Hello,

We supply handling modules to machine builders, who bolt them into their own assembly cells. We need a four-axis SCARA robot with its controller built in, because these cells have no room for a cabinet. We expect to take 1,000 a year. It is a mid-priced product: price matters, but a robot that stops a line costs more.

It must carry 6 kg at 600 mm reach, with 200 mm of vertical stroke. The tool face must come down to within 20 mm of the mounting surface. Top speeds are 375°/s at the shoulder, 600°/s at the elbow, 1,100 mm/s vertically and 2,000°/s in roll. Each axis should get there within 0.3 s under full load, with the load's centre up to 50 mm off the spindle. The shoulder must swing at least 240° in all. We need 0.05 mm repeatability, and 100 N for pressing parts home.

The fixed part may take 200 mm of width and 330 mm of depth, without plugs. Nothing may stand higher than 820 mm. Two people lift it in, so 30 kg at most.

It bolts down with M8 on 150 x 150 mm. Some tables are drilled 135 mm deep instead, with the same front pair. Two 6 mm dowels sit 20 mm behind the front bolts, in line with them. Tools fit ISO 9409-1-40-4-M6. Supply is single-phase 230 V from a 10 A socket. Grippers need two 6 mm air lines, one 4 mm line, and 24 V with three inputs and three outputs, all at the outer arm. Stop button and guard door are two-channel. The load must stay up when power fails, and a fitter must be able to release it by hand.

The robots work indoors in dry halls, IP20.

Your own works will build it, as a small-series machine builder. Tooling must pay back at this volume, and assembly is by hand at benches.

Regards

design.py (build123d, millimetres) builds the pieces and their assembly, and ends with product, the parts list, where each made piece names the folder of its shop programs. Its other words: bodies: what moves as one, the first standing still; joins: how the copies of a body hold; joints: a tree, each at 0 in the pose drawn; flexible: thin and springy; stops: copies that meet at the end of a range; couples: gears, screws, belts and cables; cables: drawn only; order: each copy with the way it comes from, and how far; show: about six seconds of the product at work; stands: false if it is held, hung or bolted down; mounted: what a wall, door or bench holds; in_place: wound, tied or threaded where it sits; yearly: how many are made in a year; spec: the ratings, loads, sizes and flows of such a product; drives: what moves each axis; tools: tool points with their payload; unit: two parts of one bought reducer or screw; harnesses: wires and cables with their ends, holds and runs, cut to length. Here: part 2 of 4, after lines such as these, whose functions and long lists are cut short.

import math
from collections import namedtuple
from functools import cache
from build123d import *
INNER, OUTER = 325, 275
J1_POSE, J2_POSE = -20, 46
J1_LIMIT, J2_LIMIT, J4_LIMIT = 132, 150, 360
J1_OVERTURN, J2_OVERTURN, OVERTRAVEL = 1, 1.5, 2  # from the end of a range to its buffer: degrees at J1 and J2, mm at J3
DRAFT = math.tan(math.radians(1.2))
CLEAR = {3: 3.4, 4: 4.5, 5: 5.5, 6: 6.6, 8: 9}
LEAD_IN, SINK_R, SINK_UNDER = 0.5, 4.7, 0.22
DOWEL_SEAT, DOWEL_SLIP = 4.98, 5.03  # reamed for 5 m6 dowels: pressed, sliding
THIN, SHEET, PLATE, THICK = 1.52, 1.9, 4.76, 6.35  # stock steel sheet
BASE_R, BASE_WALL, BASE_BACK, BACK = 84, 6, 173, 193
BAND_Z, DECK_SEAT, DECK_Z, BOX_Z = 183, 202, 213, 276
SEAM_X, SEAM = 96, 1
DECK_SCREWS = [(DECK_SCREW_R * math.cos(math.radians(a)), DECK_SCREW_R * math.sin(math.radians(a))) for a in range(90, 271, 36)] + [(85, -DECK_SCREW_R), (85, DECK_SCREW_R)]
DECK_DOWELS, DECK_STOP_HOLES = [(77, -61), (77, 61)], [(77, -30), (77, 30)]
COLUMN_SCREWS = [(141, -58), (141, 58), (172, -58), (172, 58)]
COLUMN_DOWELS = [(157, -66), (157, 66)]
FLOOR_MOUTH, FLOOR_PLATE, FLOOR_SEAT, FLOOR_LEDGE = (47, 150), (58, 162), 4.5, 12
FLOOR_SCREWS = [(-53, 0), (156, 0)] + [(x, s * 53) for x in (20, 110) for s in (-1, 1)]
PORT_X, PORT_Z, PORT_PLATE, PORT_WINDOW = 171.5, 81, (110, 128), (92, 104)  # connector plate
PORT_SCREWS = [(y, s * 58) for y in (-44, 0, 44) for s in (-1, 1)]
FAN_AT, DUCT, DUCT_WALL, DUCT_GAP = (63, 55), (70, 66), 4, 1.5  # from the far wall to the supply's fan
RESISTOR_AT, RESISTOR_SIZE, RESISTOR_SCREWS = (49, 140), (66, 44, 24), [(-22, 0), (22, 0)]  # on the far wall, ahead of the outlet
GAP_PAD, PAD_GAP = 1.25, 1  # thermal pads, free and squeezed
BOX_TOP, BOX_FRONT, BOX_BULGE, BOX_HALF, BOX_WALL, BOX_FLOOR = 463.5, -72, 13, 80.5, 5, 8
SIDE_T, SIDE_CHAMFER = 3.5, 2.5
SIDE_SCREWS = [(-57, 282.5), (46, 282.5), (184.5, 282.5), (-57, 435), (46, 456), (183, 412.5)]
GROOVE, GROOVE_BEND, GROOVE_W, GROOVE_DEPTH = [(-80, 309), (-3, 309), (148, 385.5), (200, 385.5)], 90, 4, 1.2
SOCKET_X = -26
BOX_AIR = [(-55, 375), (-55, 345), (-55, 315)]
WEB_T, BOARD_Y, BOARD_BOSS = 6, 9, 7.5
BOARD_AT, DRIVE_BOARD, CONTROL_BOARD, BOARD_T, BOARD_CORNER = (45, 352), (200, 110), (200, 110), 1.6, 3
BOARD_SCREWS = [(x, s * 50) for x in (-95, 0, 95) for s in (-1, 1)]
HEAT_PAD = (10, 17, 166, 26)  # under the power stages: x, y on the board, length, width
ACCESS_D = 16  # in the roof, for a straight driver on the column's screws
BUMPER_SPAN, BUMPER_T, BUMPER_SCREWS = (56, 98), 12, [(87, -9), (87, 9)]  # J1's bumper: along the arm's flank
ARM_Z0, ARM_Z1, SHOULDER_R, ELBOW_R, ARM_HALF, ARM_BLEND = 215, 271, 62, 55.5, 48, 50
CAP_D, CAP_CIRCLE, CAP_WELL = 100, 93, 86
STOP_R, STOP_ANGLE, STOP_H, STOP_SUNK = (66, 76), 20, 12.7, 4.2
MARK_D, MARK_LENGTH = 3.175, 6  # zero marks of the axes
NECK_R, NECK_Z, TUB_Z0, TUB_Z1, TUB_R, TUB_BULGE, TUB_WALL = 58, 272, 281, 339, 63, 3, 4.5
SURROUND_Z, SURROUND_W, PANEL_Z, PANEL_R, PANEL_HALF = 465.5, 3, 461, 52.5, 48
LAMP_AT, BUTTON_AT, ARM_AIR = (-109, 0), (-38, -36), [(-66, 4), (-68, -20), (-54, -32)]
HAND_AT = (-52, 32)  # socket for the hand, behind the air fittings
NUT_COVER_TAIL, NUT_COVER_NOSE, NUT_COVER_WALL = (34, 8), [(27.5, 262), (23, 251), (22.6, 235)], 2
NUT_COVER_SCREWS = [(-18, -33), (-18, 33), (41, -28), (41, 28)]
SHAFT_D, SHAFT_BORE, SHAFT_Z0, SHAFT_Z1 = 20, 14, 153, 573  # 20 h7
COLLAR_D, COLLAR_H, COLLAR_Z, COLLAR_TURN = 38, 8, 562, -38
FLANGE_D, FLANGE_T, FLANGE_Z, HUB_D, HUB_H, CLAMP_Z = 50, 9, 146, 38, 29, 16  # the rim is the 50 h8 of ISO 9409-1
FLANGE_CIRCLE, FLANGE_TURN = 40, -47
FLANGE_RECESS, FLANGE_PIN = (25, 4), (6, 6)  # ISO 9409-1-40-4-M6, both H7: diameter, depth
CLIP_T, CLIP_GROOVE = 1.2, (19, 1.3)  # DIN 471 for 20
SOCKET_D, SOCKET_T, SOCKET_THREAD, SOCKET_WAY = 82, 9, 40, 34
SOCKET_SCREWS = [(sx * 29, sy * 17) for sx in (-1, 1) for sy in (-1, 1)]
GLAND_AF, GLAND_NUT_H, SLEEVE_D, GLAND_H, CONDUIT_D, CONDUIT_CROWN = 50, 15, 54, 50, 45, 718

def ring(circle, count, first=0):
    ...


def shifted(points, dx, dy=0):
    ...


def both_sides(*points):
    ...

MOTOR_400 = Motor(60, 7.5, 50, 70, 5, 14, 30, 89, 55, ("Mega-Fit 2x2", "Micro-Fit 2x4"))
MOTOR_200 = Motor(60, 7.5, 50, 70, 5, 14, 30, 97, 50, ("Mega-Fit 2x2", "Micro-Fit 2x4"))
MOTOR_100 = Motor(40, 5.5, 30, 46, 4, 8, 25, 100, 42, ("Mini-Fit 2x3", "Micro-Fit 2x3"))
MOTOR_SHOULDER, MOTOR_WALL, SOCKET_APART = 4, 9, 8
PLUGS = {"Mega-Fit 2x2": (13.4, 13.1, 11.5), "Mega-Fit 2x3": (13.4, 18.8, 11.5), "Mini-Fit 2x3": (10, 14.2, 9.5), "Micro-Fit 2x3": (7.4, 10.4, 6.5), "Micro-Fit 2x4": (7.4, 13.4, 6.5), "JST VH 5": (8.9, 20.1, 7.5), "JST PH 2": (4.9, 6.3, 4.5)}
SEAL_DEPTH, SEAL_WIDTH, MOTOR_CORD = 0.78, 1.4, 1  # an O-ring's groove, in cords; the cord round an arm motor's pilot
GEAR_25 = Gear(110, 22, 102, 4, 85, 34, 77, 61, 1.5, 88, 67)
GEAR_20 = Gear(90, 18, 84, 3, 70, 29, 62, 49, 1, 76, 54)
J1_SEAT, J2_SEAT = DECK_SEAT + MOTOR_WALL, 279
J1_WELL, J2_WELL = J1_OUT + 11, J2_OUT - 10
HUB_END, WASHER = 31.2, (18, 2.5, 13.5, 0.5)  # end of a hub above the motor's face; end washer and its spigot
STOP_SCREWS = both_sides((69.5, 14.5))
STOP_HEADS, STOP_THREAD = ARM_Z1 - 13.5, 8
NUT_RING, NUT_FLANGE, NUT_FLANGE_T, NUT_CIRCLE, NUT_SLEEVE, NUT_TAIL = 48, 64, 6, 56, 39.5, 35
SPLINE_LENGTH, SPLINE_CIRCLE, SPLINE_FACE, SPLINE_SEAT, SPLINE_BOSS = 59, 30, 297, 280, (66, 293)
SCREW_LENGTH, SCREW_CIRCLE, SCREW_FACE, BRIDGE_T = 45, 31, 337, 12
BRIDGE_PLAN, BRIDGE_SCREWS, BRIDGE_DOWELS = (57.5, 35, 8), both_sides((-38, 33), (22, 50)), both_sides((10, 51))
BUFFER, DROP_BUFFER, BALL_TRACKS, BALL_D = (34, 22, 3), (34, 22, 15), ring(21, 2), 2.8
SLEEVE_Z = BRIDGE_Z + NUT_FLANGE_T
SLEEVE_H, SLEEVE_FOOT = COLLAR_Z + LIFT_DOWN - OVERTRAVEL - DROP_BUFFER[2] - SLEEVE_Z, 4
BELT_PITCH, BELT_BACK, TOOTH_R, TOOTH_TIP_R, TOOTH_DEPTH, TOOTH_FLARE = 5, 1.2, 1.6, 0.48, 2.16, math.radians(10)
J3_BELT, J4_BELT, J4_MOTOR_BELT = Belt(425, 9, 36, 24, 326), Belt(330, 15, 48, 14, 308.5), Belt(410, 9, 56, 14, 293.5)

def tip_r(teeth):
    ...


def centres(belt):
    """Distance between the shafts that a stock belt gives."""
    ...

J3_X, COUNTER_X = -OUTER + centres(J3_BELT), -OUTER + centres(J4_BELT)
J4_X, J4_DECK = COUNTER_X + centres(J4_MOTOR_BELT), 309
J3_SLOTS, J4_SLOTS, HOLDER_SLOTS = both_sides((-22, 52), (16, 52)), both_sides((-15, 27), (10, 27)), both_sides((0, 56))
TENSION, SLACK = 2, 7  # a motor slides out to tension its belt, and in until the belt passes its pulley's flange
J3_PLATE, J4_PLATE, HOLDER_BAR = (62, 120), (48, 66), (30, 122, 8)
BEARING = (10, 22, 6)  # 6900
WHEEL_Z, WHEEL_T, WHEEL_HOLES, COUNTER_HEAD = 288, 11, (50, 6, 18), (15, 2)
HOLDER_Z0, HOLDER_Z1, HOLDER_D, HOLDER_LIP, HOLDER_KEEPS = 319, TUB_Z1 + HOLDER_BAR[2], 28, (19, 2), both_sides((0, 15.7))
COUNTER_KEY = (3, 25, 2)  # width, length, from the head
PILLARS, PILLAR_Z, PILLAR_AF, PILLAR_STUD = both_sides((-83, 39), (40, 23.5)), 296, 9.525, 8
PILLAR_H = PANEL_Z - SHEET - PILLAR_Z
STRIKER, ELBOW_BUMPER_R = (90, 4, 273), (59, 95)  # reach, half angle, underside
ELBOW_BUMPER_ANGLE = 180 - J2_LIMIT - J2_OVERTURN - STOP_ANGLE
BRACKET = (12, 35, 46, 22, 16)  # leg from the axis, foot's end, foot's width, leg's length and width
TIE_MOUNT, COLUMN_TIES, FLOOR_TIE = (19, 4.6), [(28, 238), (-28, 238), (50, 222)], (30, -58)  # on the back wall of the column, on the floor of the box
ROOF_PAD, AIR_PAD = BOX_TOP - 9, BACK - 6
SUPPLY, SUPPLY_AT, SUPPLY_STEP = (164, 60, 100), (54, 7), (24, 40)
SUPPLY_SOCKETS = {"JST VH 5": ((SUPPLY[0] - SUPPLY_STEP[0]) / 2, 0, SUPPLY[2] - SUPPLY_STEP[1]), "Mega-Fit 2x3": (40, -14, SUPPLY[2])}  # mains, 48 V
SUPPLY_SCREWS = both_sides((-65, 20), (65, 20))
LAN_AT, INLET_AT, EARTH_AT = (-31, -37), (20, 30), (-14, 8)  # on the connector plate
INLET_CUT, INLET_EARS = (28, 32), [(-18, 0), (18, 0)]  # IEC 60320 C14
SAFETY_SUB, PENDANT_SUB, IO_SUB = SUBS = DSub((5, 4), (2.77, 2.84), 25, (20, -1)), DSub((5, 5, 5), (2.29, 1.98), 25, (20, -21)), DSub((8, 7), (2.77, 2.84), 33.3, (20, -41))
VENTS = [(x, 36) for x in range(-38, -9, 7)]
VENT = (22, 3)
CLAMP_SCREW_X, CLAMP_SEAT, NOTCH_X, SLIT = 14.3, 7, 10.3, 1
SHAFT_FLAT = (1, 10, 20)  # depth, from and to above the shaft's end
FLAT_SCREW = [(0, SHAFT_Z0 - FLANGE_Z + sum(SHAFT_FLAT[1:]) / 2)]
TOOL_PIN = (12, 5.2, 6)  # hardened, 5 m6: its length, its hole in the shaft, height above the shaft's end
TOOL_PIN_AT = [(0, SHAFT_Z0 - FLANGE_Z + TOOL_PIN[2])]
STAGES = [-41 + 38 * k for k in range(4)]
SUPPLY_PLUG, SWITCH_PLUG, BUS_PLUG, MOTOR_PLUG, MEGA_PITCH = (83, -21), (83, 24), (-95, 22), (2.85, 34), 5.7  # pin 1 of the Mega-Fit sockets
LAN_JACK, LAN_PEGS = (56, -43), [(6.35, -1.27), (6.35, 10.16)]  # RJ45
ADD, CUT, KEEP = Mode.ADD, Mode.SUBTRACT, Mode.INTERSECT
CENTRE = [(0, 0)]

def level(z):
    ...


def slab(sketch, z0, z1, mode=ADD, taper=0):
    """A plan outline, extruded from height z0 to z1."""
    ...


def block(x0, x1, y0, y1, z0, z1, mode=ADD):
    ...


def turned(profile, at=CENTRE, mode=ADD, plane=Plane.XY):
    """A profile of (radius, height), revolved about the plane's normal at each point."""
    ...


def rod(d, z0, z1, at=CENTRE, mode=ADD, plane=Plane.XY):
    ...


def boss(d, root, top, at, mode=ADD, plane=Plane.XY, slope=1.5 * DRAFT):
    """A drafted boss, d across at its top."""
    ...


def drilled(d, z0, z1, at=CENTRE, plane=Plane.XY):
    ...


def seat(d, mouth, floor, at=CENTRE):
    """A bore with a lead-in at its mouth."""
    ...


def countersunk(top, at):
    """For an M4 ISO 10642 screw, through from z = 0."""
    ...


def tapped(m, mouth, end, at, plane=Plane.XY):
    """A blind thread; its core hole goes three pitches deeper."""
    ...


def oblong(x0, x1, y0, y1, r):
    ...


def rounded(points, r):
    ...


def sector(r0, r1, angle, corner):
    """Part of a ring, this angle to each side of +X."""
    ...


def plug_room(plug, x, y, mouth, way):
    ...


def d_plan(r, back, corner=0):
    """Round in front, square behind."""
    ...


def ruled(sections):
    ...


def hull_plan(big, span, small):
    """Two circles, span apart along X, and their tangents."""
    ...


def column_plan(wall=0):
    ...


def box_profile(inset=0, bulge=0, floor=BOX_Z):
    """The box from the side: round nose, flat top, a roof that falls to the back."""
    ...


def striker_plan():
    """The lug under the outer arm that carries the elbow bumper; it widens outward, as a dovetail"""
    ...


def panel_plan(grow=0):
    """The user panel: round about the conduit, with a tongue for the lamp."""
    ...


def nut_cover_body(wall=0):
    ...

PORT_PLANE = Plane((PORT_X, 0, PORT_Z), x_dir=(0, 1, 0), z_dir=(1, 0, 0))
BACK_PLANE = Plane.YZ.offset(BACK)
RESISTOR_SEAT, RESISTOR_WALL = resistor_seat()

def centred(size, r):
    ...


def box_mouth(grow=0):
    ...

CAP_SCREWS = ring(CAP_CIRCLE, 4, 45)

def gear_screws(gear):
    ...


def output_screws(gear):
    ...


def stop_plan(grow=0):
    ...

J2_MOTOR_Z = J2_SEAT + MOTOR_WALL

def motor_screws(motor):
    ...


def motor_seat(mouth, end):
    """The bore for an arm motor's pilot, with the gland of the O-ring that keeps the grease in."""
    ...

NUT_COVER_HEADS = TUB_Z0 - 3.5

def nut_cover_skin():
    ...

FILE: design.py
def nut_cover_room():
    with BuildPart() as room:
        add(nut_cover_body(NUT_COVER_WALL))
        boss(9.2, 255, TUB_Z0, NUT_COVER_SCREWS, CUT, slope=DRAFT)
        boss(CLEAR[3], TUB_Z0, NUT_COVER_HEADS, NUT_COVER_SCREWS, slope=DRAFT)
        rod(COLLAR_D + 2, NUT_COVER_NOSE[-1][1], NUT_COVER_NOSE[-1][1] + NUT_COVER_WALL)
    return room.part


def make_nut_cover():
    with BuildPart() as cover:
        add(nut_cover_skin())
        add(nut_cover_room(), mode=CUT)
    return cover.part


def side_cover():
    """The near side cover, lying face up: x and y are the product's x and z."""
    rim, face = box_profile(), box_profile(SIDE_CHAMFER, floor=BOX_Z + 0.4)
    r = (GROOVE_W ** 2 / 4 + GROOVE_DEPTH ** 2) / (2 * GROOVE_DEPTH)
    with BuildLine() as groove:
        FilletPolyline([(x, y, SIDE_T + r - GROOVE_DEPTH) for x, y in GROOVE], radius=GROOVE_BEND)
    with BuildPart() as lip:  # locates the cover in the frame's mouth
        add(ruled([level(-2.5) * box_mouth(-1.3), level(0) * box_mouth(-1.2)]))
        add(ruled([level(-2.5) * box_mouth(-2.9), level(0) * box_mouth(-3)]), mode=CUT)
    with BuildPart() as cover:
        add(ruled([rim, level(SIDE_T - 2) * box_profile(0.05, floor=BOX_Z + 0.05), level(SIDE_T) * face]))
        with BuildSketch(Plane((*GROOVE[0], SIDE_T + r - GROOVE_DEPTH), z_dir=(1, 0, 0))):
            Circle(r)
        sweep(path=groove.line, mode=CUT)
        add(lip.part)
        countersunk(SIDE_T, SIDE_SCREWS)
    return cover.part


def make_near_side_cover():
    return side_cover()


def make_far_side_cover():
    with BuildPart() as cover:
        mirror(side_cover(), about=Plane.YZ)
    return cover.part


# ======== Milled and turned pieces

DECK_HEADS, DECK_MARK = DECK_Z - 6.5, [(0, SHOULDER_R + 1.5)]


def deck_plan():
    return d_plan(BASE_R, SEAM_X - SEAM)


def make_deck_plate():
    with BuildPart() as deck:
        slab(deck_plan(), DECK_SEAT, DECK_Z)
        seat(GEAR_25.d, DECK_Z, J1_SEAT)
        motor_seat(DECK_SEAT, J1_SEAT)
        drilled(4, DECK_SEAT, J1_SEAT, gear_screws(GEAR_25))
        drilled(5, DECK_SEAT, J1_SEAT, motor_screws(MOTOR_400))
        drilled(CLEAR[6], DECK_SEAT, DECK_Z, DECK_SCREWS)
        drilled(11, DECK_HEADS, DECK_Z, DECK_SCREWS)
        drilled(DOWEL_SLIP, DECK_SEAT, DECK_Z, DECK_DOWELS)
        drilled(6, DECK_SEAT, DECK_Z, DECK_STOP_HOLES)  # M6, for stop screws that narrow J1's range
        drilled(MARK_D, DECK_Z - 1, DECK_Z, DECK_MARK)
    return deck.part


BRIDGE_HEADS = 6.5


def make_nut_bridge():
    """Carries the ball screw nut over the two pulleys"""
    with BuildPart() as bridge:
        slab(d_plan(*BRIDGE_PLAN), 0, BRIDGE_T)
        seat(NUT_RING, BRIDGE_T, 0)
        drilled(4, 0, BRIDGE_T, ring(NUT_CIRCLE, 6, 30))
        drilled(CLEAR[5], 0, BRIDGE_T, BRIDGE_SCREWS)
        drilled(9.5, BRIDGE_HEADS, BRIDGE_T, BRIDGE_SCREWS)
        drilled(DOWEL_SLIP, 0, BRIDGE_T, BRIDGE_DOWELS)
    return bridge.part


def slots(points, m, slack=TENSION):
    """Slots along the arm, in which a plate slides; a spring balance pulls it to the belt's tension."""
    with BuildSketch() as plan:
        with Locations(shifted(points, (slack - TENSION) / 2)):
            SlotCenterToCenter(slack + TENSION, CLEAR[m])
    return plan.sketch


def holder_boss():
    return centred((HOLDER_D, HOLDER_D + 9), HOLDER_D / 2 - 1)


def make_countershaft_holder():
    """A sliding bar with the countershaft's two bearings; z = 0 is the tub's rim"""
    low, top = HOLDER_Z0 - TUB_Z1, HOLDER_BAR[2]
    with BuildPart() as holder:
        slab(centred(HOLDER_BAR, 6), 0, top)
        slab(holder_boss(), low, 0)
        seat(BEARING[1], top, low + HOLDER_LIP[1])  # 22 H7
        drilled(HOLDER_LIP[0], low, 0)
        slab(slots(HOLDER_SLOTS, 5), 0, top, CUT)
        tapped(4, top, 0, HOLDER_KEEPS)
    return holder.part


def keyseat(d, width, z0, length):
    """A DIN 6885 keyseat on the +X side of a shaft."""
    with BuildSketch(Plane.YZ.offset(d / 2 - 0.6 * width)) as slot:
        with Locations((0, z0 + length / 2)):
            SlotOverall(length, width, rotation=90)
    extrude(slot.sketch, amount=width, mode=CUT)


def keyway_top(d, width):
    return d / 2 + 0.4 * width + 0.2


def keyed_bore(d, width, z0, z1):
    seat(d, z0, z1)
    block(0, keyway_top(d, width), -width / 2, width / 2, z0, z1, CUT)


COUNTER_Z = WHEEL_Z + COUNTER_HEAD[1]
COUNTER_LENGTH = HOLDER_Z1 - COUNTER_Z - 0.5


def make_countershaft():
    """Its head, an end washer and a screw clamp wheel, pinion, bearings and spacer"""
    (head, thick), r, (width, length, start) = COUNTER_HEAD, BEARING[0] / 2, COUNTER_KEY
    with BuildPart() as shaft:
        turned([(0, -thick), (head / 2, -thick), (head / 2, 0), (r, 0), (r, COUNTER_LENGTH - LEAD_IN), (r - LEAD_IN, COUNTER_LENGTH), (0, COUNTER_LENGTH)])
        tapped(5, COUNTER_LENGTH, COUNTER_LENGTH - 11, CENTRE)
        keyseat(2 * r, width, start, length)
    return shaft.part


SPACER = (13.5, 10.2, HOLDER_Z1 - HOLDER_Z0 - HOLDER_LIP[1] - 2 * BEARING[2])
OUTER_SPACER, THRUST_RING = (BEARING[1] - 0.2, 19, SPACER[2]), (*SPACER[:2], HOLDER_LIP[1])


def make_inner_spacer():
    return make_tube(*SPACER)


def make_outer_spacer():
    return make_tube(*OUTER_SPACER)


def make_thrust_ring():
    return make_tube(*THRUST_RING)


def make_end_washer():
    d, t, spigot, step = WASHER
    with BuildPart() as washer:
        rod(d, 0, t)
        rod(spigot, -step, 0)
        drilled(CLEAR[5], -step, t)
    return washer.part


def groove_flank(teeth):
    """One side of the groove on +X: both ends of its straight flank, and the centre of the tooth's tip radius."""
    tip, rise = tip_r(teeth), Vector(math.cos(TOOTH_FLARE), math.sin(TOOTH_FLARE))
    inward = rise.rotate(Axis.Z, 90)
    foot = Vector(tip - TOOTH_DEPTH + TOOTH_R, 0) + inward * TOOTH_R
    start = foot + inward * TOOTH_TIP_R
    run = math.sqrt(start.dot(rise) ** 2 + (tip - TOOTH_TIP_R) ** 2 - start.length ** 2) - start.dot(rise)
    return foot, foot + rise * run, start + rise * run


def toothed(teeth):
    """The section of an HTD 5M pulley: round grooves, flared flanks and rounded tooth tips."""
    tip, (foot, lip, centre) = tip_r(teeth), groove_flank(teeth)
    land = centre.normalized() * tip
    corner = centre + (lip + land - centre * 2).normalized() * TOOTH_TIP_R
    at = lambda k, p, side=1: Vector(p.X, side * p.Y).rotate(Axis.Z, 360 * k / teeth)
    edges = []
    for k in range(teeth):
        edges += [Edge.make_three_point_arc(at(k, land, -1), at(k, corner, -1), at(k, lip, -1)), Edge.make_line(at(k, lip, -1), at(k, foot, -1)),
                  Edge.make_three_point_arc(at(k, foot, -1), at(k, Vector(tip - TOOTH_DEPTH, 0)), at(k, foot)),
                  Edge.make_line(at(k, foot), at(k, lip)), Edge.make_three_point_arc(at(k, lip), at(k, corner), at(k, land)),
                  Edge.make_three_point_arc(at(k, land), at(k + 0.5, Vector(tip, 0)), at(k + 1, land, -1))]
    return Face(Wire(edges))


PULLEY_HUB, PULLEY_PILOT, PULLEY_WEB, PULLEY_BORE = 45, 1.5, 8, 22
J3_PULLEY, J4_PULLEY = (J3_BELT.wheel, 5, 17, 42, SCREW_CIRCLE), (J4_BELT.wheel, 3.75, 19.25, 60, SPLINE_CIRCLE)  # teeth, from, to, well, screw circle


def nut_pulley(teeth, z0, z1, well, circle):
    """A pulley that pilots on a ball nut's end; z = 0 is the nut's face"""
    with BuildPart() as pulley:
        slab(toothed(teeth), z0, z1)
        rod(PULLEY_HUB, -PULLEY_PILOT, z0)
        seat(NUT_SLEEVE, -PULLEY_PILOT, 0)
        drilled(PULLEY_BORE, 0, z1)
        drilled(well, PULLEY_WEB, z1)
        drilled(CLEAR[4], 0, PULLEY_WEB, ring(circle, 6))
    return pulley.part


def make_screw_pulley():
    return nut_pulley(*J3_PULLEY)


def make_spline_pulley():
    return nut_pulley(*J4_PULLEY)


def make_counter_wheel():
    circle, count, d = WHEEL_HOLES
    with BuildPart() as wheel:
        slab(toothed(J4_MOTOR_BELT.wheel), 0, WHEEL_T)
        drilled(COUNTER_HEAD[0] + 1, 0, COUNTER_HEAD[1])
        keyed_bore(BEARING[0], COUNTER_KEY[0], COUNTER_HEAD[1], WHEEL_T)
        drilled(d, 0, WHEEL_T, ring(circle, count))
    return wheel.part


SLEEVE_OUT = [(NUT_FLANGE / 2, 0), (NUT_FLANGE / 2, SLEEVE_FOOT), (21.5, SLEEVE_FOOT), (21.5, SLEEVE_H)]
SLEEVE_IN = [(18.5, 0), (18.5, SLEEVE_H - 5), (11, SLEEVE_H - 5), (11, SLEEVE_H)]


def make_stop_sleeve():
    """Stands over the screw nut and stops the top collar at the bottom of the stroke"""
    with BuildPart() as sleeve:
        turned(SLEEVE_OUT + SLEEVE_IN[::-1])
        drilled(CLEAR[4], 0, SLEEVE_FOOT, ring(NUT_CIRCLE, 6, 30))
    return sleeve.part


def hexagon(flats, z0, z1, mode=ADD):
    with BuildSketch() as plan:
        RegularPolygon(flats / 2, 6, major_radius=False)
    slab(plan.sketch, z0, z1, mode)


PILLAR_RELIEF = (3.8, 1.6)


def make_pillar():
    neck, wide = PILLAR_RELIEF
    with BuildPart() as pillar:
        hexagon(PILLAR_AF, 0, PILLAR_H)
        turned([(0, 0), (neck / 2, 0), (neck / 2, -wide), (2.5, -wide), (2.5, LEAD_IN - PILLAR_STUD), (2.5 - LEAD_IN, -PILLAR_STUD), (0, -PILLAR_STUD)])
        tapped(4, PILLAR_H, PILLAR_H - 10, CENTRE)
    return pillar.part


SOCKET_HEADS = 4.5


def make_conduit_flange():
    with BuildPart() as flange:
        rod(SOCKET_D, 0, SOCKET_T)
        chamfer(flange.edges().group_by(Axis.Z)[-1], 1)
        drilled(SOCKET_THREAD, 0, SOCKET_T)  # M40 x 1.5
        drilled(CLEAR[4], 0, SOCKET_T, SOCKET_SCREWS)
        drilled(8, SOCKET_HEADS, SOCKET_T, SOCKET_SCREWS)
    return flange.part


COLLAR_SCREW, COLLAR_THREAD = [(14, COLLAR_H / 2)], 6.6
COLLAR_NOTCH, COLLAR_SEAT, COLLAR_FILLET = 9.4, 8.5, 0.76  # 3 mm of ring stay beside the head


def make_top_collar():
    """A slit collar, drawn shut by one M4 screw at 2.5 N m; a retaining ring over it takes the blow of a falling load."""
    with BuildPart() as collar:
        rod(COLLAR_D, 0, COLLAR_H)
        seat(SHAFT_D, 0, COLLAR_H)
        block(0, 30, -SLIT / 2, SLIT / 2, 0, 12, CUT)
        slab(oblong(COLLAR_NOTCH, 30, COLLAR_SEAT, 30, COLLAR_FILLET), 0, COLLAR_H, CUT)
        drilled(CLEAR[4], 0, -COLLAR_SEAT, COLLAR_SCREW, Plane.XZ)
        tapped(4, 0, COLLAR_THREAD, COLLAR_SCREW, Plane.XZ)
    return collar.part


CAP_Z = CLAMP_Z + SLIT
CLAMP_SCREWS = [(s * CLAMP_SCREW_X, (CAP_Z + HUB_H) / 2) for s in (-1, 1)]
FLANGE_HOLES, FLANGE_SEATS = ring(FLANGE_CIRCLE, 4, 45), (6.35, FLANGE_T - 1)
FLANGE_PIN_AT = ring(FLANGE_CIRCLE, 1)


def make_tool_flange():
    """Its half hub and the clamp cap squeeze the shaft's end, a set screw bears on the flat, a pin takes the blow of a falling load; it is the upper stop of the stroke too."""
    with BuildPart() as flange:
        rod(FLANGE_D, 0, FLANGE_T)
        rod(HUB_D, FLANGE_T, HUB_H)
        seat(SHAFT_D, HUB_H, SHAFT_Z0 - FLANGE_Z)
        drilled(SHAFT_BORE, 0, HUB_H)
        block(-30, 30, -30, SLIT / 2, CLAMP_Z, HUB_H, CUT)
        drilled(4, -20, 0, CLAMP_SCREWS + FLAT_SCREW, Plane.XZ)
        drilled(DOWEL_SEAT, -20, 0, TOOL_PIN_AT, Plane.XZ)
        seat(FLANGE_RECESS[0], 0, FLANGE_RECESS[1])
        drilled(FLANGE_PIN[0], 0, FLANGE_PIN[1], FLANGE_PIN_AT)
        drilled(FLANGE_PIN[0] - 0.2, 0, FLANGE_PIN[1] + 1, FLANGE_PIN_AT)
        drilled(6, 0, FLANGE_T, FLANGE_HOLES)
        drilled(FLANGE_SEATS[0], FLANGE_SEATS[1], HUB_H, FLANGE_HOLES)
    return flange.part


CAP_FLAT = 16.5


def make_clamp_cap():
    with BuildPart() as cap:
        rod(HUB_D, CAP_Z, HUB_H)
        drilled(SHAFT_D, CAP_Z, HUB_H)
        block(-30, 30, -CAP_FLAT, -SLIT / 2, 0, HUB_H, KEEP)
        for side in (-1, 1):
            block(side * NOTCH_X, side * 30, -30, -CLAMP_SEAT, 0, HUB_H, CUT)
        drilled(CLEAR[4], 0, CLAMP_SEAT, CLAMP_SCREWS, Plane.XZ)
    return cap.part


# ======== Pieces cut from sheet

def sheet(outline, t, *holes):
    """A flat piece; holes are (diameter, points)."""
    with BuildPart() as piece:
        slab(outline, 0, t)
        for d, points in holes:
            drilled(d, 0, t, points)
    return piece.part


def stop_outline():
    with BuildSketch() as plan:
        add(stop_plan())
        with Locations((STOP_R[1], 0)):
            Rectangle(1.6, 1.6, rotation=45, mode=CUT)  # J2's zero mark
    return plan.sketch


def make_elbow_stop():
    with BuildPart() as stop:
        slab(stop_outline(), 0, STOP_H)
        tapped(5, 0, STOP_THREAD, STOP_SCREWS)
        block(*STOP_R, -0.2, 0.2, STOP_H - 0.3, STOP_H, CUT)
    return stop.part


def make_elbow_bumper():
    """Urethane round the outer arm's lug, which meets the elbow stop either way"""
    with BuildSketch() as plan:
        add(Rot(0, 0, 180) * sector(*ELBOW_BUMPER_R, ELBOW_BUMPER_ANGLE, 1.5))
        add(striker_plan(), mode=CUT)
    return sheet(plan.sketch, TUB_Z0 - STRIKER[2])

def make_shoulder_bumper():
    """Urethane under the box, squeezed between the inner arm's flank and the column's nose; its screws only keep it there"""
    (near, far), turn = BUMPER_SPAN, 180 - J1_LIMIT - J1_OVERTURN
    half = [Vector(along, -ARM_HALF - deep).rotate(Axis.Z, turn) for along, deep in ((near, 0), (far, 0), (far, 15))]
    with BuildSketch() as plan:
        add(rounded([(p.X, -p.Y) for p in half] + [(p.X, p.Y) for p in half[::-1]], 2))
        add(column_plan(-0.2), mode=CUT)
    return sheet(plan.sketch, BUMPER_T, (CLEAR[4], BUMPER_SCREWS))


def make_hub_cap():
    with BuildSketch() as disc:
        Circle(CAP_D / 2)
    return sheet(disc.sketch, THIN, (CLEAR[3], CAP_SCREWS))


def make_floor_plate():
    return sheet(d_plan(*FLOOR_PLATE, 8.5), SHEET, (CLEAR[4], FLOOR_SCREWS + shifted(SUPPLY_SCREWS, *SUPPLY_AT)))


def sub_ears(sub):
    return [(-sub.ears / 2, 0), (sub.ears / 2, 0)]


SUB_SCREWS = [at for sub in SUBS for at in shifted(sub_ears(sub), *sub.at)]


def make_connector_plate():
    with BuildSketch() as plan:
        RectangleRounded(*PORT_PLATE, 7)
        with Locations(INLET_AT):
            RectangleRounded(*INLET_CUT, 2, mode=CUT)
        for sub in SUBS:
            with Locations(sub.at):
                RectangleRounded(sub.ears - 4.5, 11.4, 3, mode=CUT)
                SlotCenterToCenter(sub.ears, 3.2, mode=CUT)
        with Locations(VENTS):
            SlotOverall(*VENT, rotation=90, mode=CUT)
    return sheet(plan.sketch, THIN, (CLEAR[4], PORT_SCREWS + [EARTH_AT]), (20.3, [LAN_AT]), (3.2, shifted(INLET_EARS, *INLET_AT)))


CLINCH_HOLE = 5.4


def make_user_panel():
    return sheet(panel_plan(-0.5), SHEET, (SOCKET_WAY + 2, CENTRE), (CLEAR[4], PILLARS + SOCKET_SCREWS[2:]), (CLINCH_HOLE, SOCKET_SCREWS[:2]), (12.2, [LAMP_AT, BUTTON_AT, HAND_AT, *ARM_AIR]))


def motor_plate_outline(size, motor, points):
    with BuildSketch() as plan:
        RectangleRounded(*size, 4)
        Circle(motor.pilot / 2 + 0.15, mode=CUT)
        add(slots(points, motor.screw, SLACK), mode=CUT)
    return plan.sketch


def make_j3_motor_plate():
    return sheet(motor_plate_outline(J3_PLATE, MOTOR_200, J3_SLOTS), THICK, (MOTOR_200.screw, motor_screws(MOTOR_200)))


def make_j4_motor_plate():
    return sheet(motor_plate_outline(J4_PLATE, MOTOR_100, J4_SLOTS), PLATE, (MOTOR_100.screw, motor_screws(MOTOR_100)))


TIE_Z, TIE_NOTCH = -15, (6, 2.5)


def bracket_foot():
    _, end, wide, _, _ = BRACKET
    return oblong(end - 14, end, -wide / 2, wide / 2, 3)


def make_cable_bracket():
    """Nut plate for a conduit flange, with a notched leg to which the harness is tied"""
    leg, end, _, long, narrow = BRACKET
    with BuildSketch(Plane.XZ) as angle:
        Polygon((leg, 0), (leg, -long), (leg + THIN, -long), (leg + THIN, -THIN), (end, -THIN), (end, 0), align=None)
        fillet(angle.vertices().sort_by_distance((leg + THIN, -THIN, 0))[0], THIN)
        fillet(angle.vertices().sort_by_distance((leg, 0, 0))[0], 2 * THIN)
    with BuildPart() as bracket:
        extrude(angle.sketch, amount=narrow / 2, both=True)
        slab(bracket_foot(), -THIN, 0)
        drilled(CLINCH_HOLE, -THIN, 0, SOCKET_SCREWS[2:])
        for side in (-1, 1):
            block(0, end, side * narrow / 2, side * (narrow / 2 - TIE_NOTCH[1]), TIE_Z - TIE_NOTCH[0] / 2, TIE_Z + TIE_NOTCH[0] / 2, CUT)
    return bracket.part


def mega_peg(first, pins, way=1):
    """The hole for a Mega-Fit socket's peg, beyond its last pin."""
    return first[0] + way * (MEGA_PITCH * (pins // 2 - 1) + 2.48), first[1] - way * 8.47


def make_drive_board():
    pegs = [mega_peg(BUS_PLUG, 6), *(mega_peg(*shifted([MOTOR_PLUG], x), 4, -1) for x in STAGES[:3])]
    return sheet(centred(DRIVE_BOARD, BOARD_CORNER), BOARD_T, (3.2, BOARD_SCREWS), (1.8, pegs))


def make_control_board():
    return sheet(centred(CONTROL_BOARD, BOARD_CORNER), BOARD_T, (3.2, BOARD_SCREWS), (3.2, shifted(LAN_PEGS, *LAN_JACK)), (1.8, [mega_peg(SUPPLY_PLUG, 6), mega_peg(SWITCH_PLUG, 6)]))


# ======== Bought units: mounting faces to catalogue sizes, bodies in outline

def socket_out(motor):
    return PLUGS[motor.plugs[0]][0] + 3


def motor_sockets(motor):
    """Mouths of the power and the encoder socket, which open away from the flange."""
    return [((motor.square + socket_out(motor)) / 2, s * SOCKET_APART, -motor.socket) for s in (-1, 1)]


def rotor_profile(motor, play=0):
    journal, drum, back = motor.shaft / 2 + 1.5 + play, motor.square / 4 + 10 * play, 28 - motor.length
    return [(journal, -14 + play), (drum, -14 + play), (drum, back - play), (journal, back - play), (journal, back - 14 - play), (0, back - 14 - play)]


def make_motor_case(motor):
    """Stator, brake if any, encoder cap and sockets; z = 0 is the flange's face."""
    half, body = motor.square / 2, 20 - motor.length
    with BuildPart() as case:
        slab(centred((motor.square,) * 2, motor.square / 15), body, 0)
        for x, y in motor_screws(motor):
            slab(oblong(x - math.copysign(motor.screw, x), 2 * x, y - math.copysign(motor.screw, y), 2 * y, motor.screw), body, -motor.flange, CUT)
        turned([(0, body), (half - 1.5, body), (half - 2, 2 - motor.length), (half - 4, -motor.length), (0, -motor.length)])
        turned([(0, 0), (motor.pilot / 2 - 0.01, 0), (motor.pilot / 2 - 0.01, 2.5), (motor.pilot / 2 - LEAD_IN, 3), (0, 3)])
        block(half - 1, half + socket_out(motor), -10, 10, -motor.socket, 14 - motor.socket)
        block(half + 0.5, half + socket_out(motor), -16.5, 16.5, -motor.socket, 14 - motor.socket)
        for plug, mouth in zip(motor.plugs, motor_sockets(motor)):
            plug_room(plug, *mouth, 1)
        drilled(CLEAR[motor.screw], -motor.flange, 0, motor_screws(motor))
        turned([(0, 3), (motor.shaft / 2 + 1.53, 3), *rotor_profile(motor, 0.03)], mode=CUT)
    return case.part


MOTOR_KEY = (5, 20, 7)  # width, length, from the flange


def make_motor_rotor(motor):
    r = motor.shaft / 2
    with BuildPart() as rotor:
        turned([(0, motor.reach), (r - LEAD_IN, motor.reach), (r, motor.reach - LEAD_IN), (r, MOTOR_SHOULDER), (r + 1.5, MOTOR_SHOULDER), *rotor_profile(motor)])
        if motor.shaft > 10:
            keyseat(motor.shaft, MOTOR_KEY[0], MOTOR_KEY[2], MOTOR_KEY[1])
            drilled(5, motor.reach - 12, motor.reach)
        else:
            block(r - 0.5, r, -r, r, MOTOR_SHOULDER + 2, motor.reach, CUT)
    return rotor.part


def seal_groove(bore, cord, face, way):
    r, half, floor = (bore + cord) / 2, SEAL_WIDTH * cord / 2, face + way * SEAL_DEPTH * cord
    turned([(r - half, face), (r + half, face), (r + half, floor), (r - half, floor)], mode=CUT)


def race(gear, play=0):
    """The crossed rollers' vee between the two rings."""
    r, mid = gear.out_d / 2 + play, gear.ring / 2 + 1.5
    return [(r, mid - 3 - play), (r + 3 + play, mid), (r, mid + 3 + play)]


def make_flexspline(gear):
    """Outer bearing ring with the hat-shaped flexspline; z = 0 is its seat."""
    r, cup, inner = gear.d / 2 - 0.01, gear.wave / 2 + 0.05, gear.out_d / 2 + 0.04
    with BuildPart() as fixed:
        turned([(cup, 0), (r - LEAD_IN, 0), (r, LEAD_IN), (r, gear.ring), (inner, gear.ring), *race(gear, 0.04)[::-1], (inner, 2), (cup + 0.8, 2), (cup + 0.8, gear.length - 1.5), (cup, gear.length - 1.5)])
        seal_groove(gear.seal, gear.cord, 0, 1)
        drilled(CLEAR[gear.screw], 0, gear.ring, gear_screws(gear))
    return fixed.part


def make_circular_spline(gear):
    r, bore = gear.out_d / 2 - 0.01, gear.wave / 2 + 0.95
    with BuildPart() as output:
        turned([(bore + 2, 3), (r, 3), *race(gear, -0.01), (r, gear.length - LEAD_IN), (r - LEAD_IN, gear.length), (bore, gear.length), (bore, gear.length - 13), (bore + 2, gear.length - 13)])
        seal_groove(gear.out_seal, gear.cord, gear.length, -1)
        drilled(gear.screw, gear.length - 12, gear.length, output_screws(gear))
    return output.part


def make_wave_generator(gear):
    low, end = MOTOR_SHOULDER - MOTOR_WALL, HUB_END - MOTOR_WALL
    with BuildPart() as wave:
        rod(26, low, end)
        rod(gear.wave, gear.length - 14, gear.length - 2)
        drilled(21, end, gear.length)
        keyed_bore(MOTOR_400.shaft, MOTOR_KEY[0], low, end)
    return wave.part


def nut_race(height, play=0):
    r = NUT_SLEEVE / 2 - 0.01 + play
    return [(r, 5 - play), (r + 1.5, 5 - play), (r + 1.5, height - 2 + play), (r, height - 2 + play)]


def make_ball_nut(length, circle, height, splined=False):
    """The turning nut; z = 0 is the face for the pulley, height is that of its ring's seat."""
    top, r, bore = height + NUT_FLANGE_T, NUT_SLEEVE / 2 - 0.01, SHAFT_D / 2 + 0.02
    with BuildPart() as nut:
        turned([(bore, 0), (r - LEAD_IN, 0), (r, LEAD_IN), *nut_race(top), (r, top - 0.5), (NUT_TAIL / 2, top - 0.5), (NUT_TAIL / 2, length), (bore, length)])
        drilled(4, 0, 10, ring(circle, 6))
        if splined:
            rod(BALL_D - 0.04, 12, length - 3, BALL_TRACKS)  # the loaded rows of balls
    return nut.part


def make_nut_ring(height):
    """The flanged outer ring of a nut's support bearing."""
    top, r, bore = height + NUT_FLANGE_T, NUT_RING / 2 - 0.01, NUT_SLEEVE / 2 + 0.02
    with BuildPart() as outer:
        turned([(bore, 2), (r - LEAD_IN, 2), (r, 2 + LEAD_IN), (r, height), (NUT_FLANGE / 2, height), (NUT_FLANGE / 2, top), (bore, top), *nut_race(top, 0.03)[::-1]])
        drilled(CLEAR[4], height, top, ring(NUT_CIRCLE, 6, 30))
    return outer.part


def make_shaft():
    # The helical ball track is left off
    with BuildPart() as shaft:
        rod(SHAFT_D, 0, SHAFT_Z1 - SHAFT_Z0)
        chamfer(shaft.edges().filter_by(GeomType.CIRCLE), LEAD_IN)
        drilled(SHAFT_BORE, 0, SHAFT_Z1 - SHAFT_Z0)
        drilled(BALL_D, 0, SHAFT_Z1 - SHAFT_Z0, BALL_TRACKS)
        slab(Rot(0, 0, FLANGE_TURN) * oblong(-8, 8, SHAFT_D / 2 - SHAFT_FLAT[0], SHAFT_D, 1), *SHAFT_FLAT[1:], CUT)
        pin_plane = Plane((0, 0, 0), x_dir=(*ring(2, 1, FLANGE_TURN)[0], 0), z_dir=(*ring(2, 1, FLANGE_TURN - 90)[0], 0))
        drilled(TOOL_PIN[1], -SHAFT_D, 0, [(0, TOOL_PIN[2])], pin_plane)  # through one wall, under the flat
        add(Pos(0, 0, COLLAR_Z + COLLAR_H - SHAFT_Z0) * make_tube(SHAFT_D + 1, *CLIP_GROOVE), mode=CUT)
    return shaft.part


def make_retaining_ring():
    eyes = both_sides((11.4, 2.6))
    with BuildPart() as clip:
        rod(23.2, 0, CLIP_T, [(-0.5, 0)])
        rod(3.8, 0, CLIP_T, eyes)
        drilled(CLIP_GROOVE[0], 0, CLIP_T)
        drilled(2, 0, CLIP_T, eyes)
        block(0, 15, -0.8, 0.8, 0, CLIP_T, CUT)
    return clip.part


def flanged_pulley(teeth, middle, width, hub, z0, z1):
    slab(toothed(teeth), middle - width / 2, middle + width / 2)
    for side in (-1, 1):
        rod(2 * tip_r(teeth) + 4.5, middle + side * width / 2, middle + side * (width / 2 + 0.8))
    rod(hub, z0, z1)


def make_j3_pinion():
    with BuildPart() as pulley:
        flanged_pulley(J3_BELT.pinion, TUB_Z1 + THICK - J3_BELT.z, J3_BELT.width + 1, 24, MOTOR_SHOULDER, HUB_END)
        keyed_bore(MOTOR_200.shaft, MOTOR_KEY[0], MOTOR_SHOULDER, HUB_END)
    return pulley.part


SET_SCREW_Z, PINION_HUB = 10, 17


def make_j4_pinion():
    middle = J4_DECK + PLATE - J4_MOTOR_BELT.z
    with BuildPart() as pulley:
        flanged_pulley(J4_MOTOR_BELT.pinion, middle, J4_MOTOR_BELT.width + 1, PINION_HUB, MOTOR_SHOULDER, middle)
        seat(MOTOR_100.shaft, MOTOR_SHOULDER, 30)
        drilled(4, 0, 9, [(0, SET_SCREW_Z)], Plane.YZ)
    return pulley.part


def make_counter_pinion():
    top = HOLDER_Z0 - WHEEL_Z - WHEEL_T
    with BuildPart() as pulley:
        flanged_pulley(J4_BELT.pinion, J4_BELT.z - WHEEL_Z - WHEEL_T, J4_BELT.width + 1, PINION_HUB, 0, top)
        keyed_bore(BEARING[0], COUNTER_KEY[0], 0, top)
    return pulley.part


def make_belt(belt):
    """The belt's back round its wheel (at the origin) and its pinion."""
    span, (big, small) = centres(belt), (tip_r(belt.wheel) + 0.02, tip_r(belt.pinion) + 0.02)
    with BuildPart() as band:
        slab(hull_plan(big + BELT_BACK, span, small + BELT_BACK), -belt.width / 2, belt.width / 2)
        slab(hull_plan(big, span, small), -belt.width / 2, belt.width / 2, CUT)
    return band.part


def make_tube(d, bore, length):
    """Washers, spacers, buffers and bearing rings."""
    with BuildPart() as tube:
        rod(d, 0, length)
        drilled(bore, 0, length)
    return tube.part


def make_key(width, length):
    with BuildPart() as key:
        with BuildSketch():
            SlotOverall(length - 0.1, width, rotation=90)
        extrude(amount=width)
    return key.part


def make_o_ring(bore, cord):
    with BuildPart() as seal:
        Torus((bore + cord) / 2, cord / 2)
    return seal.part


def make_dowel(length=16):
    with BuildPart() as dowel:
        rod(5, 0, length)
        chamfer(dowel.edges().filter_by(GeomType.CIRCLE), LEAD_IN)
    return dowel.part


def make_screw(kind, m, length):
    r = m / 2
    cap, key = {3: (5.5, 2.5), 4: (7, 3), 5: (8.5, 4), 6: (10, 5)}[m]
    head = {"cap": [(r, 0), (cap / 2, 0), (cap / 2, 0.9 * m), (0.45 * cap, m)], "button": [(r, 0), (0.95 * m, 0), (0.95 * m, 0.08 * m), (0.75 * m, 0.36 * m), (0.42 * m, 0.55 * m)],
            "sunk": [(r, -0.62 * m), (1.12 * m, 0)], "set": [(r, 0)]}[kind]
    top = head[-1][1]
    with BuildPart() as screw:
        turned([(0, -length), (0.78 * r, -length), (r, 0.12 * m - length), *head, (0, top)])
        hexagon(key - {"cap": 0, "set": 1}.get(kind, 0.5), top - 0.45 * m, top, CUT)
    return screw.part


def make_nut(m, flats, height):
    with BuildPart() as nut:
        hexagon(flats, 0, height)
        drilled(m, 0, height)
    return nut.part


LOCK_WASHER, NUT_4, LUG = 0.5, 3.2, 0.8


def make_lock_washer():
    with BuildPart() as washer:
        add(make_tube(8, 4.3, LOCK_WASHER))
        drilled(1.4, 0, LOCK_WASHER, ring(7.6, 8))
    return washer.part


def make_clinch_nut():
    with BuildPart() as nut:
        turned([(2, -0.9), (CLINCH_HOLE / 2, -0.9), (CLINCH_HOLE / 2, 0), (3.95, 0), (3.95, 2), (2, 2)])
    return nut.part


AIR_DEPTH, LAMP_DEPTH, BUTTON_DEPTH, HAND_DEPTH = 15, 12, 16, 10


def make_air_fitting(hose):
    """Push-in bulkhead union; z = 0 is the panel's face."""
    with BuildPart() as fitting:
        turned([(0, -AIR_DEPTH), (5, -AIR_DEPTH), (5, -12), (6, -12), (6, 0), (6.5, 0), (6.5, 6.5), (5.5, 8), (4, 8), (4, 10), (5.6, 10), (5.6, 11.5), (5, 12), (0, 12)])
        hexagon(14, 0, 3)
        drilled(hose, -AIR_DEPTH, 12)
    return fitting.part


def dome(r, z, rise):
    with BuildSketch(Plane.XZ) as half:
        with BuildLine():
            TangentArc((0, z + rise), (r, z), tangent=(1, 0))
            Polyline((r, z), (0, z), (0, z + rise))
        make_face()
    revolve(half.sketch, Axis.Z)


LAMP_BEZEL, LENS_D, LENS_THREAD = 7.5, 10, 5


def make_lamp_holder():
    with BuildPart() as holder:
        turned([(0, -LAMP_DEPTH), (6, -LAMP_DEPTH), (6, 0), (9, 0), (8.5, LAMP_BEZEL), (0, LAMP_BEZEL)])
        drilled(LENS_D, LAMP_BEZEL - LENS_THREAD - 0.5, LAMP_BEZEL)
        plug_room("JST PH 2", 0, 0, -LAMP_DEPTH, 1)
    return holder.part


def make_lamp_dome():
    with BuildPart() as lens:
        rod(LENS_D, -LENS_THREAD, 0)
        rod(15.5, 0, 1.2)
        dome(7.75, 1.2, 7.7)
    return lens.part


def make_brake_button():
    with BuildPart() as button:
        turned([(0, -BUTTON_DEPTH), (6, -BUTTON_DEPTH), (6, 0), (7.5, 0), (7.5, 3.5), (0, 3.5)])
        dome(7.2, 3.5, 3.2)
        plug_room("JST PH 2", 0, 0, -BUTTON_DEPTH, 1)
    return button.part


def make_hand_socket():
    """M8, 8 poles, IEC 61076-2-104: 24 V, three inputs and three outputs"""
    with BuildPart() as socket:
        rod(12, -HAND_DEPTH, 0)
        hexagon(14, 0, 2.5)
        rod(10, 2.5, 5)
        drilled(8, -2, 5)
        rod(5.5, -2, 4.5)
        drilled(0.7, 0, 5, ring(3.6, 7) + CENTRE)
    return socket.part


def make_conduit_fitting():
    """M40 stud, hexagon and the sleeve that locks the conduit; the sleeve swivels on the stud"""
    r, way = SLEEVE_D / 2, SOCKET_WAY / 2
    with BuildPart() as fitting:
        hexagon(GLAND_AF, 0, GLAND_NUT_H)
        rod(SLEEVE_D - 1, 0, GLAND_NUT_H, mode=KEEP)
        turned([(0, 0.5 - SOCKET_T), (SOCKET_THREAD / 2, 0.5 - SOCKET_T), (SOCKET_THREAD / 2, GLAND_NUT_H), (r - 3, GLAND_NUT_H), (r - 3, GLAND_NUT_H + 1), (r, GLAND_NUT_H + 2), (r, GLAND_H - 1), (r - 1, GLAND_H), (0, GLAND_H)])
        turned([(0, -SOCKET_T), (way, -SOCKET_T), (way, GLAND_NUT_H + 3), (CONDUIT_D / 2, GLAND_NUT_H + 3), (CONDUIT_D / 2, GLAND_H), (0, GLAND_H)], mode=CUT)
        with Locations((0, 0, GLAND_H - 12)), PolarLocations(r, 4, 45):
            Box(3, 1.5, 10, mode=CUT)  # release slots
    return fitting.part


LAN_DEPTH, LAN_NECK, LAN_FLANGE, TETHER_LUG = 20, 12.5, (27, 8), (25, 10)


def make_lan_socket():
    with BuildPart() as socket:
        turned([(0, -LAN_DEPTH), (10, -LAN_DEPTH), (10, 0), (11.5, 0), (11.5, LAN_NECK), (10, LAN_NECK), (10, LAN_NECK + 6), (0, LAN_NECK + 6)])
        side, high = LAN_FLANGE
        slab(centred((side, side), 3), 0, high)
        turned([(0, 0), (1.2, 0), (1.2, high - 1), (2.2, high), (0, high)], ring(side + 1.5, 4, 45), CUT)
        drop, out = TETHER_LUG
        block(-2.5, 2.5, 6 - drop, -11, out - 0.5, out + 0.5)
        rod(3, drop - 7, drop, [(0, out)], plane=Plane.XZ)  # the tether's crimped lug
        for z0, z1 in ((-LAN_DEPTH, 13.5 - LAN_DEPTH), (3, LAN_NECK + 6)):
            block(-5.95, 5.95, -3.45, 3.45, z0, z1, CUT)  # RJ45
    return socket.part


def make_lan_cap():
    with BuildPart() as cap:
        turned([(10, 0), (14, 0), (14, 7.5), (12.5, 9), (4, 9), (4, 12), (0, 12), (0, 7), (10, 7)])
        drilled(5, 0, 9, ring(31, 10))
    return cap.part


INLET_DEPTH, IO_DEPTH = 36, 10


def make_mains_inlet():
    with BuildPart() as inlet:
        slab(centred((45, 36), 4), 0, 2.5)
        slab(centred([side - 0.6 for side in INLET_CUT], 2), -INLET_DEPTH, 0)
        slab(rounded([(-12, -3), (12, -3), (12, 8), (7, 13), (-7, 13), (-12, 8)], 1), -14, 2.5, CUT)
        for x, y in ((-7, 3), (7, 3), (0, 7)):
            block(x - 1, x + 1, y - 2, y + 2, -14, 0)
        block(-11, 11, -14, -6, 2.5, 3.5)  # fuse drawer
        drilled(3.2, 0, 2.5, INLET_EARS)
    return inlet.part


SUB_FLANGE = 1


def make_d_sub(sub):
    """z = 0 is the front of its flange."""
    nose, (along, apart) = sub.ears / 2 - 4.1, sub.pitch
    with BuildPart() as socket:
        slab(centred((sub.ears + 5.9, 12.5), 1), -SUB_FLANGE, 0)
        slab(rounded([(1.4 - nose, -4), (nose - 1.4, -4), (nose, 4), (-nose, 4)], 2), 0, 6)
        slab(centred((sub.ears - 5.8, 10.7), 2), -IO_DEPTH, -SUB_FLANGE)
        drilled(1.1, 1.5, 6, [((k - (pins - 1) / 2) * along, ((len(sub.rows) - 1) / 2 - row) * apart) for row, pins in enumerate(sub.rows) for k in range(pins)])
        drilled(3.2, -SUB_FLANGE, 0, sub_ears(sub))
    return socket.part


JACK_STUD = 6


def make_jack_post():
    with BuildPart() as post:
        hexagon(4.75, 0, 4.5)
        rod(3, -JACK_STUD, 0)
        drilled(2.4, 1, 4.5)  # 4-40 UNC, for the plug's screws
    return post.part


def make_supply():
    """Enclosed supply standing on its long side: fan on the far face, louvres at the front end, sockets on top."""
    long, wide, high = SUPPLY
    with BuildPart() as supply:
        slab(centred(SUPPLY, 2), 0, high)
        turned([(9, -wide / 2), (28, -wide / 2), (28, 4 - wide / 2), (9, 4 - wide / 2)], [(FAN_AT[0] - SUPPLY_AT[0], FAN_AT[1] - FLOOR_SEAT)], CUT, Plane.XZ)
        for z in range(12, 90, 10):
            block(-long / 2, 3 - long / 2, 4 - wide / 2, wide / 2 - 4, z, z + 7, CUT)
        block(long / 2 - SUPPLY_STEP[0], long / 2, -wide / 2, wide / 2, high - SUPPLY_STEP[1], high, CUT)
        for plug, mouth in SUPPLY_SOCKETS.items():
            plug_room(plug, *mouth, -1)
        drilled(4, 0, 8, SUPPLY_SCREWS)
    return supply.part


RESISTOR_THREAD = 9


def make_braking_resistor():
    long, wide, high = RESISTOR_SIZE
    with BuildPart() as resistor:
        slab(centred(RESISTOR_SIZE, 1), 0, high)
        with Locations((0, 0, high)), GridLocations(0, 6, 1, 7):
            Box(long, 3.5, 10, mode=CUT)  # ribs
        drilled(4, 0, RESISTOR_THREAD, RESISTOR_SCREWS)
    return resistor.part


def make_tie_mount():
    side, high = TIE_MOUNT
    with BuildPart() as mount:
        slab(centred((side, side), 2), 0, 1.6)
        block(-4, 4, -5, 5, 0, high)
        block(-4, 4, -2.6, 2.6, 1.6, high - 1.3, CUT)
    return mount.part


def make_blanking_plug():
    r = ACCESS_D / 2
    with BuildPart() as plug:
        turned([(0, 0.8), (r, 0.8), (r + 1.5, 0.2), (r + 1.5, 0), (r, 0), (r, -BOX_WALL - 0.2), (r + 0.4, -BOX_WALL - 0.4), (r - 0.6, -BOX_WALL - 2), (r - 1.2, -BOX_WALL - 2), (r - 1.2, -0.4), (0, -0.4)])
    return plug.part


def make_thermal_pad():
    return sheet(centred(HEAT_PAD[2:], 4), GAP_PAD)


def make_resistor_pad():
    return sheet(centred(RESISTOR_SIZE, 1), GAP_PAD, (CLEAR[4], RESISTOR_SCREWS))


# ======== Where everything sits

FLIP = Rot(180, 0, 0)
TABLE = Location()
ARM1 = Rot(0, 0, J1_POSE)
ELBOW = ARM1 * Pos(-INNER, 0, 0)
ARM2 = ELBOW * Rot(0, 0, J2_POSE)
QUILL = ARM2 * Pos(-OUTER, 0, 0)
COUNTER = ARM2 * Pos(COUNTER_X, 0, 0)


def up(z):
    return Pos(0, 0, z)


J1_MOTOR, J1_GEAR = up(DECK_SEAT), up(J1_SEAT)
J2_MOTOR, J2_GEAR = ARM2 * up(J2_MOTOR_Z) * Rot(0, 180, 0), ARM2 * up(J2_SEAT) * Rot(0, 180, 0)
J2_CASE, J2_OUTPUT = J2_MOTOR * Rot(0, 0, -90), ELBOW * up(J2_SEAT) * FLIP
J3_MOTOR, J4_MOTOR = ARM2 * Pos(J3_X, 0, TUB_Z1 + THICK) * Rot(0, 0, 90) * FLIP, ARM2 * Pos(J4_X, 0, J4_DECK + PLATE) * FLIP
SPLINE_NUT, SCREW_NUT = QUILL * up(SPLINE_FACE) * FLIP, QUILL * up(SCREW_FACE)
TOOL, COLLAR = QUILL * up(FLANGE_Z) * Rot(0, 0, FLANGE_TURN), QUILL * up(COLLAR_Z) * Rot(0, 0, COLLAR_TURN)
PANEL, ROOF, PORT, BOX_BACK = ARM2 * up(PANEL_Z), Pos(SOCKET_X, 0, BOX_TOP), PORT_PLANE.location, BACK_PLANE.location
BRACKETS = [Pos(SOCKET_X, 0, ROOF_PAD) * Rot(0, 0, 180), PANEL * up(-SHEET)]
NEAR, FAR = Plane.XZ.location, Plane((0, 0, 0), x_dir=(-1, 0, 0), z_dir=(0, 1, 0)).location
CONTROLLER, DRIVES = NEAR * Pos(*BOARD_AT, BOARD_Y), FAR * Pos(-BOARD_AT[0], BOARD_AT[1], BOARD_Y)
TIE_MOUNTS = [Plane((BACK - BASE_WALL + (BASE_R - abs(y)) * DRAFT, y, z), x_dir=(math.copysign(DRAFT, y), -1, 0), z_dir=(-1, -math.copysign(DRAFT, y), 0)).location for y, z in COLUMN_TIES]
TIE_MOUNTS.append(Pos(*FLOOR_TIE, BOX_Z + BOX_FLOOR) * Rot(0, 0, 90))
RESISTOR, POWER = RESISTOR_SEAT.location * up(PAD_GAP), Pos(*SUPPLY_AT, FLOOR_SEAT)


def above(frame, z, points=CENTRE):
    return [frame * Pos(x, y, z) for x, y in points]


def below(frame, z, points=CENTRE):
    return [frame * Pos(x, y, z) * FLIP for x, y in points]


def key_place(frame, d, key):
    width, length, start = key
    return frame * Pos(d / 2 - 0.6 * width, 0, start + length / 2) * Plane.YZ.location


def seal_places(frame, gear):
    return frame * up(SEAL_DEPTH * gear.cord / 2), frame * up(gear.length - SEAL_DEPTH * gear.cord / 2)


WASHER_4, WASHER_5, WIDE_WASHER, LUG_SEAT = 0.8, 1, 1, -LOCK_WASHER - NUT_4
ON_J3_PLATE, ON_J4_PLATE = shifted(J3_SLOTS, J3_X), shifted(J4_SLOTS, J4_X)
NUT_SCREWS, INLET_SCREWS = ring(NUT_CIRCLE, 6, 30), shifted(INLET_EARS, *INLET_AT)

# Fasteners by their job: piece, body, places. Each comes in from its own +Z side.
# Those of drives, stops and shaft get thread-locker, which also seals the holes through the reducers' walls; it is not drawn
FASTENERS = {
    "deck dowels": ("Dowel", "base", above(TABLE, DECK_SEAT - 8, DECK_DOWELS)),
    "column dowels": ("Dowel", "base", above(TABLE, BOX_Z - 9, COLUMN_DOWELS)),
    "bridge dowels": ("Dowel", "outer arm", above(QUILL, TUB_Z1 - 7.5, BRIDGE_DOWELS)),
    "deck": ("Cap screw M6x16", "base", above(TABLE, DECK_HEADS, DECK_SCREWS)),
    "box": ("Cap screw M6x20", "base", above(TABLE, BOX_Z + BOX_FLOOR, COLUMN_SCREWS)),
    "J1 motor": ("Cap screw M5x16", "base", below(J1_MOTOR, -MOTOR_400.flange, motor_screws(MOTOR_400))),
    "J1 reducer": ("Cap screw M4x30", "base", above(J1_GEAR, GEAR_25.ring, gear_screws(GEAR_25))),
    "J1 output": ("Cap screw M4x20", "inner arm", above(ARM1, J1_WELL, output_screws(GEAR_25))),
    "J1 washer": ("End washer", "J1 rotor", above(J1_MOTOR, HUB_END)),
    "J1 hub": ("Cap screw M5x12", "J1 rotor", above(J1_MOTOR, HUB_END + WASHER[1])),
    "J1 cap": ("Button screw M3x8", "inner arm", above(ARM1, ARM_Z1 + THIN, CAP_SCREWS)),
    "bumper washers": ("Wide washer M4", "base", below(TABLE, BOX_Z - BUMPER_T, BUMPER_SCREWS)),
    "J1 bumper": ("Button screw M4x20", "base", below(TABLE, BOX_Z - BUMPER_T - WIDE_WASHER, BUMPER_SCREWS)),
    "J2 motor": ("Cap screw M5x16", "outer arm", below(J2_MOTOR, -MOTOR_400.flange, motor_screws(MOTOR_400))),
    "J2 reducer": ("Cap screw M3x25", "outer arm", above(J2_GEAR, GEAR_20.ring, gear_screws(GEAR_20))),
    "J2 output": ("Cap screw M3x16", "inner arm", below(ELBOW, J2_WELL, output_screws(GEAR_20))),
    "J2 washer": ("End washer", "J2 rotor", above(J2_MOTOR, HUB_END)),
    "J2 hub": ("Cap screw M5x12", "J2 rotor", above(J2_MOTOR, HUB_END + WASHER[1])),
    "J2 cap": ("Button screw M3x8", "inner arm", below(ELBOW, ARM_Z0 - THIN, CAP_SCREWS)),

    "J2 stop": ("Cap screw M5x16", "inner arm", below(ELBOW, STOP_HEADS, STOP_SCREWS)),
    "spline ring": ("Cap screw M4x16", "outer arm", below(QUILL, SPLINE_SEAT - NUT_FLANGE_T, NUT_SCREWS)),
    "spline pulley": ("Cap screw M4x16", "spline nut", below(SPLINE_NUT, -PULLEY_WEB, ring(SPLINE_CIRCLE, 6))),
    "screw ring": ("Cap screw M4x20", "outer arm", above(QUILL, SLEEVE_Z + SLEEVE_FOOT, NUT_SCREWS)),
    "screw pulley": ("Cap screw M4x16", "screw nut", below(SCREW_NUT, -PULLEY_WEB, ring(SCREW_CIRCLE, 6))),
    "bridge": ("Cap screw M5x16", "outer arm", above(QUILL, TUB_Z1 + BRIDGE_HEADS, BRIDGE_SCREWS)),
    "J3 motor": ("Cap screw M5x14", "outer arm", below(J3_MOTOR, -MOTOR_200.flange, motor_screws(MOTOR_200))),
    "J3 washer": ("End washer", "J3 rotor", above(J3_MOTOR, HUB_END)),
    "J3 hub": ("Cap screw M5x12", "J3 rotor", above(J3_MOTOR, HUB_END + WASHER[1])),
    "J3 plate washers": ("Washer M5", "outer arm", above(ARM2, TUB_Z1 + THICK, ON_J3_PLATE)),
    "J3 plate": ("Cap screw M5x16", "outer arm", above(ARM2, TUB_Z1 + THICK + WASHER_5, ON_J3_PLATE)),
    "J4 motor": ("Cap screw M4x10", "outer arm", below(J4_MOTOR, -MOTOR_100.flange, motor_screws(MOTOR_100))),
    "J4 hub": ("Set screw M4x5", "J4 rotor", above(J4_MOTOR * Plane.YZ.location, MOTOR_100.shaft / 2 + 4.5, [(0, SET_SCREW_Z)])),
    "J4 plate washers": ("Washer M4", "outer arm", above(ARM2, J4_DECK + PLATE, ON_J4_PLATE)),
    "J4 plate": ("Cap screw M4x16", "outer arm", above(ARM2, J4_DECK + PLATE + WASHER_4, ON_J4_PLATE)),
    "counter washer": ("End washer", "countershaft", above(COUNTER, HOLDER_Z1 + WASHER[3])),
    "counter hub": ("Cap screw M5x12", "countershaft", above(COUNTER, HOLDER_Z1 + WASHER[3] + WASHER[1])),
    "bearing washers": ("Wide washer M4", "outer arm", above(COUNTER, HOLDER_Z1, HOLDER_KEEPS)),
    "bearing keeps": ("Cap screw M4x8", "outer arm", above(COUNTER, HOLDER_Z1 + WIDE_WASHER, HOLDER_KEEPS)),
    "holder washers": ("Washer M5", "outer arm", above(COUNTER, HOLDER_Z1, HOLDER_SLOTS)),
    "holder": ("Cap screw M5x20", "outer arm", above(COUNTER, HOLDER_Z1 + WASHER_5, HOLDER_SLOTS)),
    "panel": ("Button screw M4x8", "outer arm", above(PANEL, 0, PILLARS)),
    "panel clinch nuts": ("Clinch nut", "outer arm", below(PANEL, -SHEET, SOCKET_SCREWS[:2])),
    "box bracket nuts": ("Clinch nut", "base", below(BRACKETS[0], -THIN, SOCKET_SCREWS[2:])),
    "arm bracket nuts": ("Clinch nut", "outer arm", below(BRACKETS[1], -THIN, SOCKET_SCREWS[2:])),
    "arm flange": ("Cap screw M4x12", "outer arm", above(PANEL, SOCKET_HEADS, SOCKET_SCREWS)),
    "box flange": ("Cap screw M4x12", "base", above(ROOF, SOCKET_HEADS, SOCKET_SCREWS[2:])),
    "box bracket": ("Cap screw M4x20", "base", above(ROOF, SOCKET_HEADS, SOCKET_SCREWS[:2])),
    "panel nuts": ("Panel nut", "outer arm", below(PANEL, -SHEET, [*ARM_AIR, LAMP_AT, BUTTON_AT, HAND_AT])),
    "box air nuts": ("Panel nut", "base", below(BOX_BACK, AIR_PAD - BACK, BOX_AIR)),
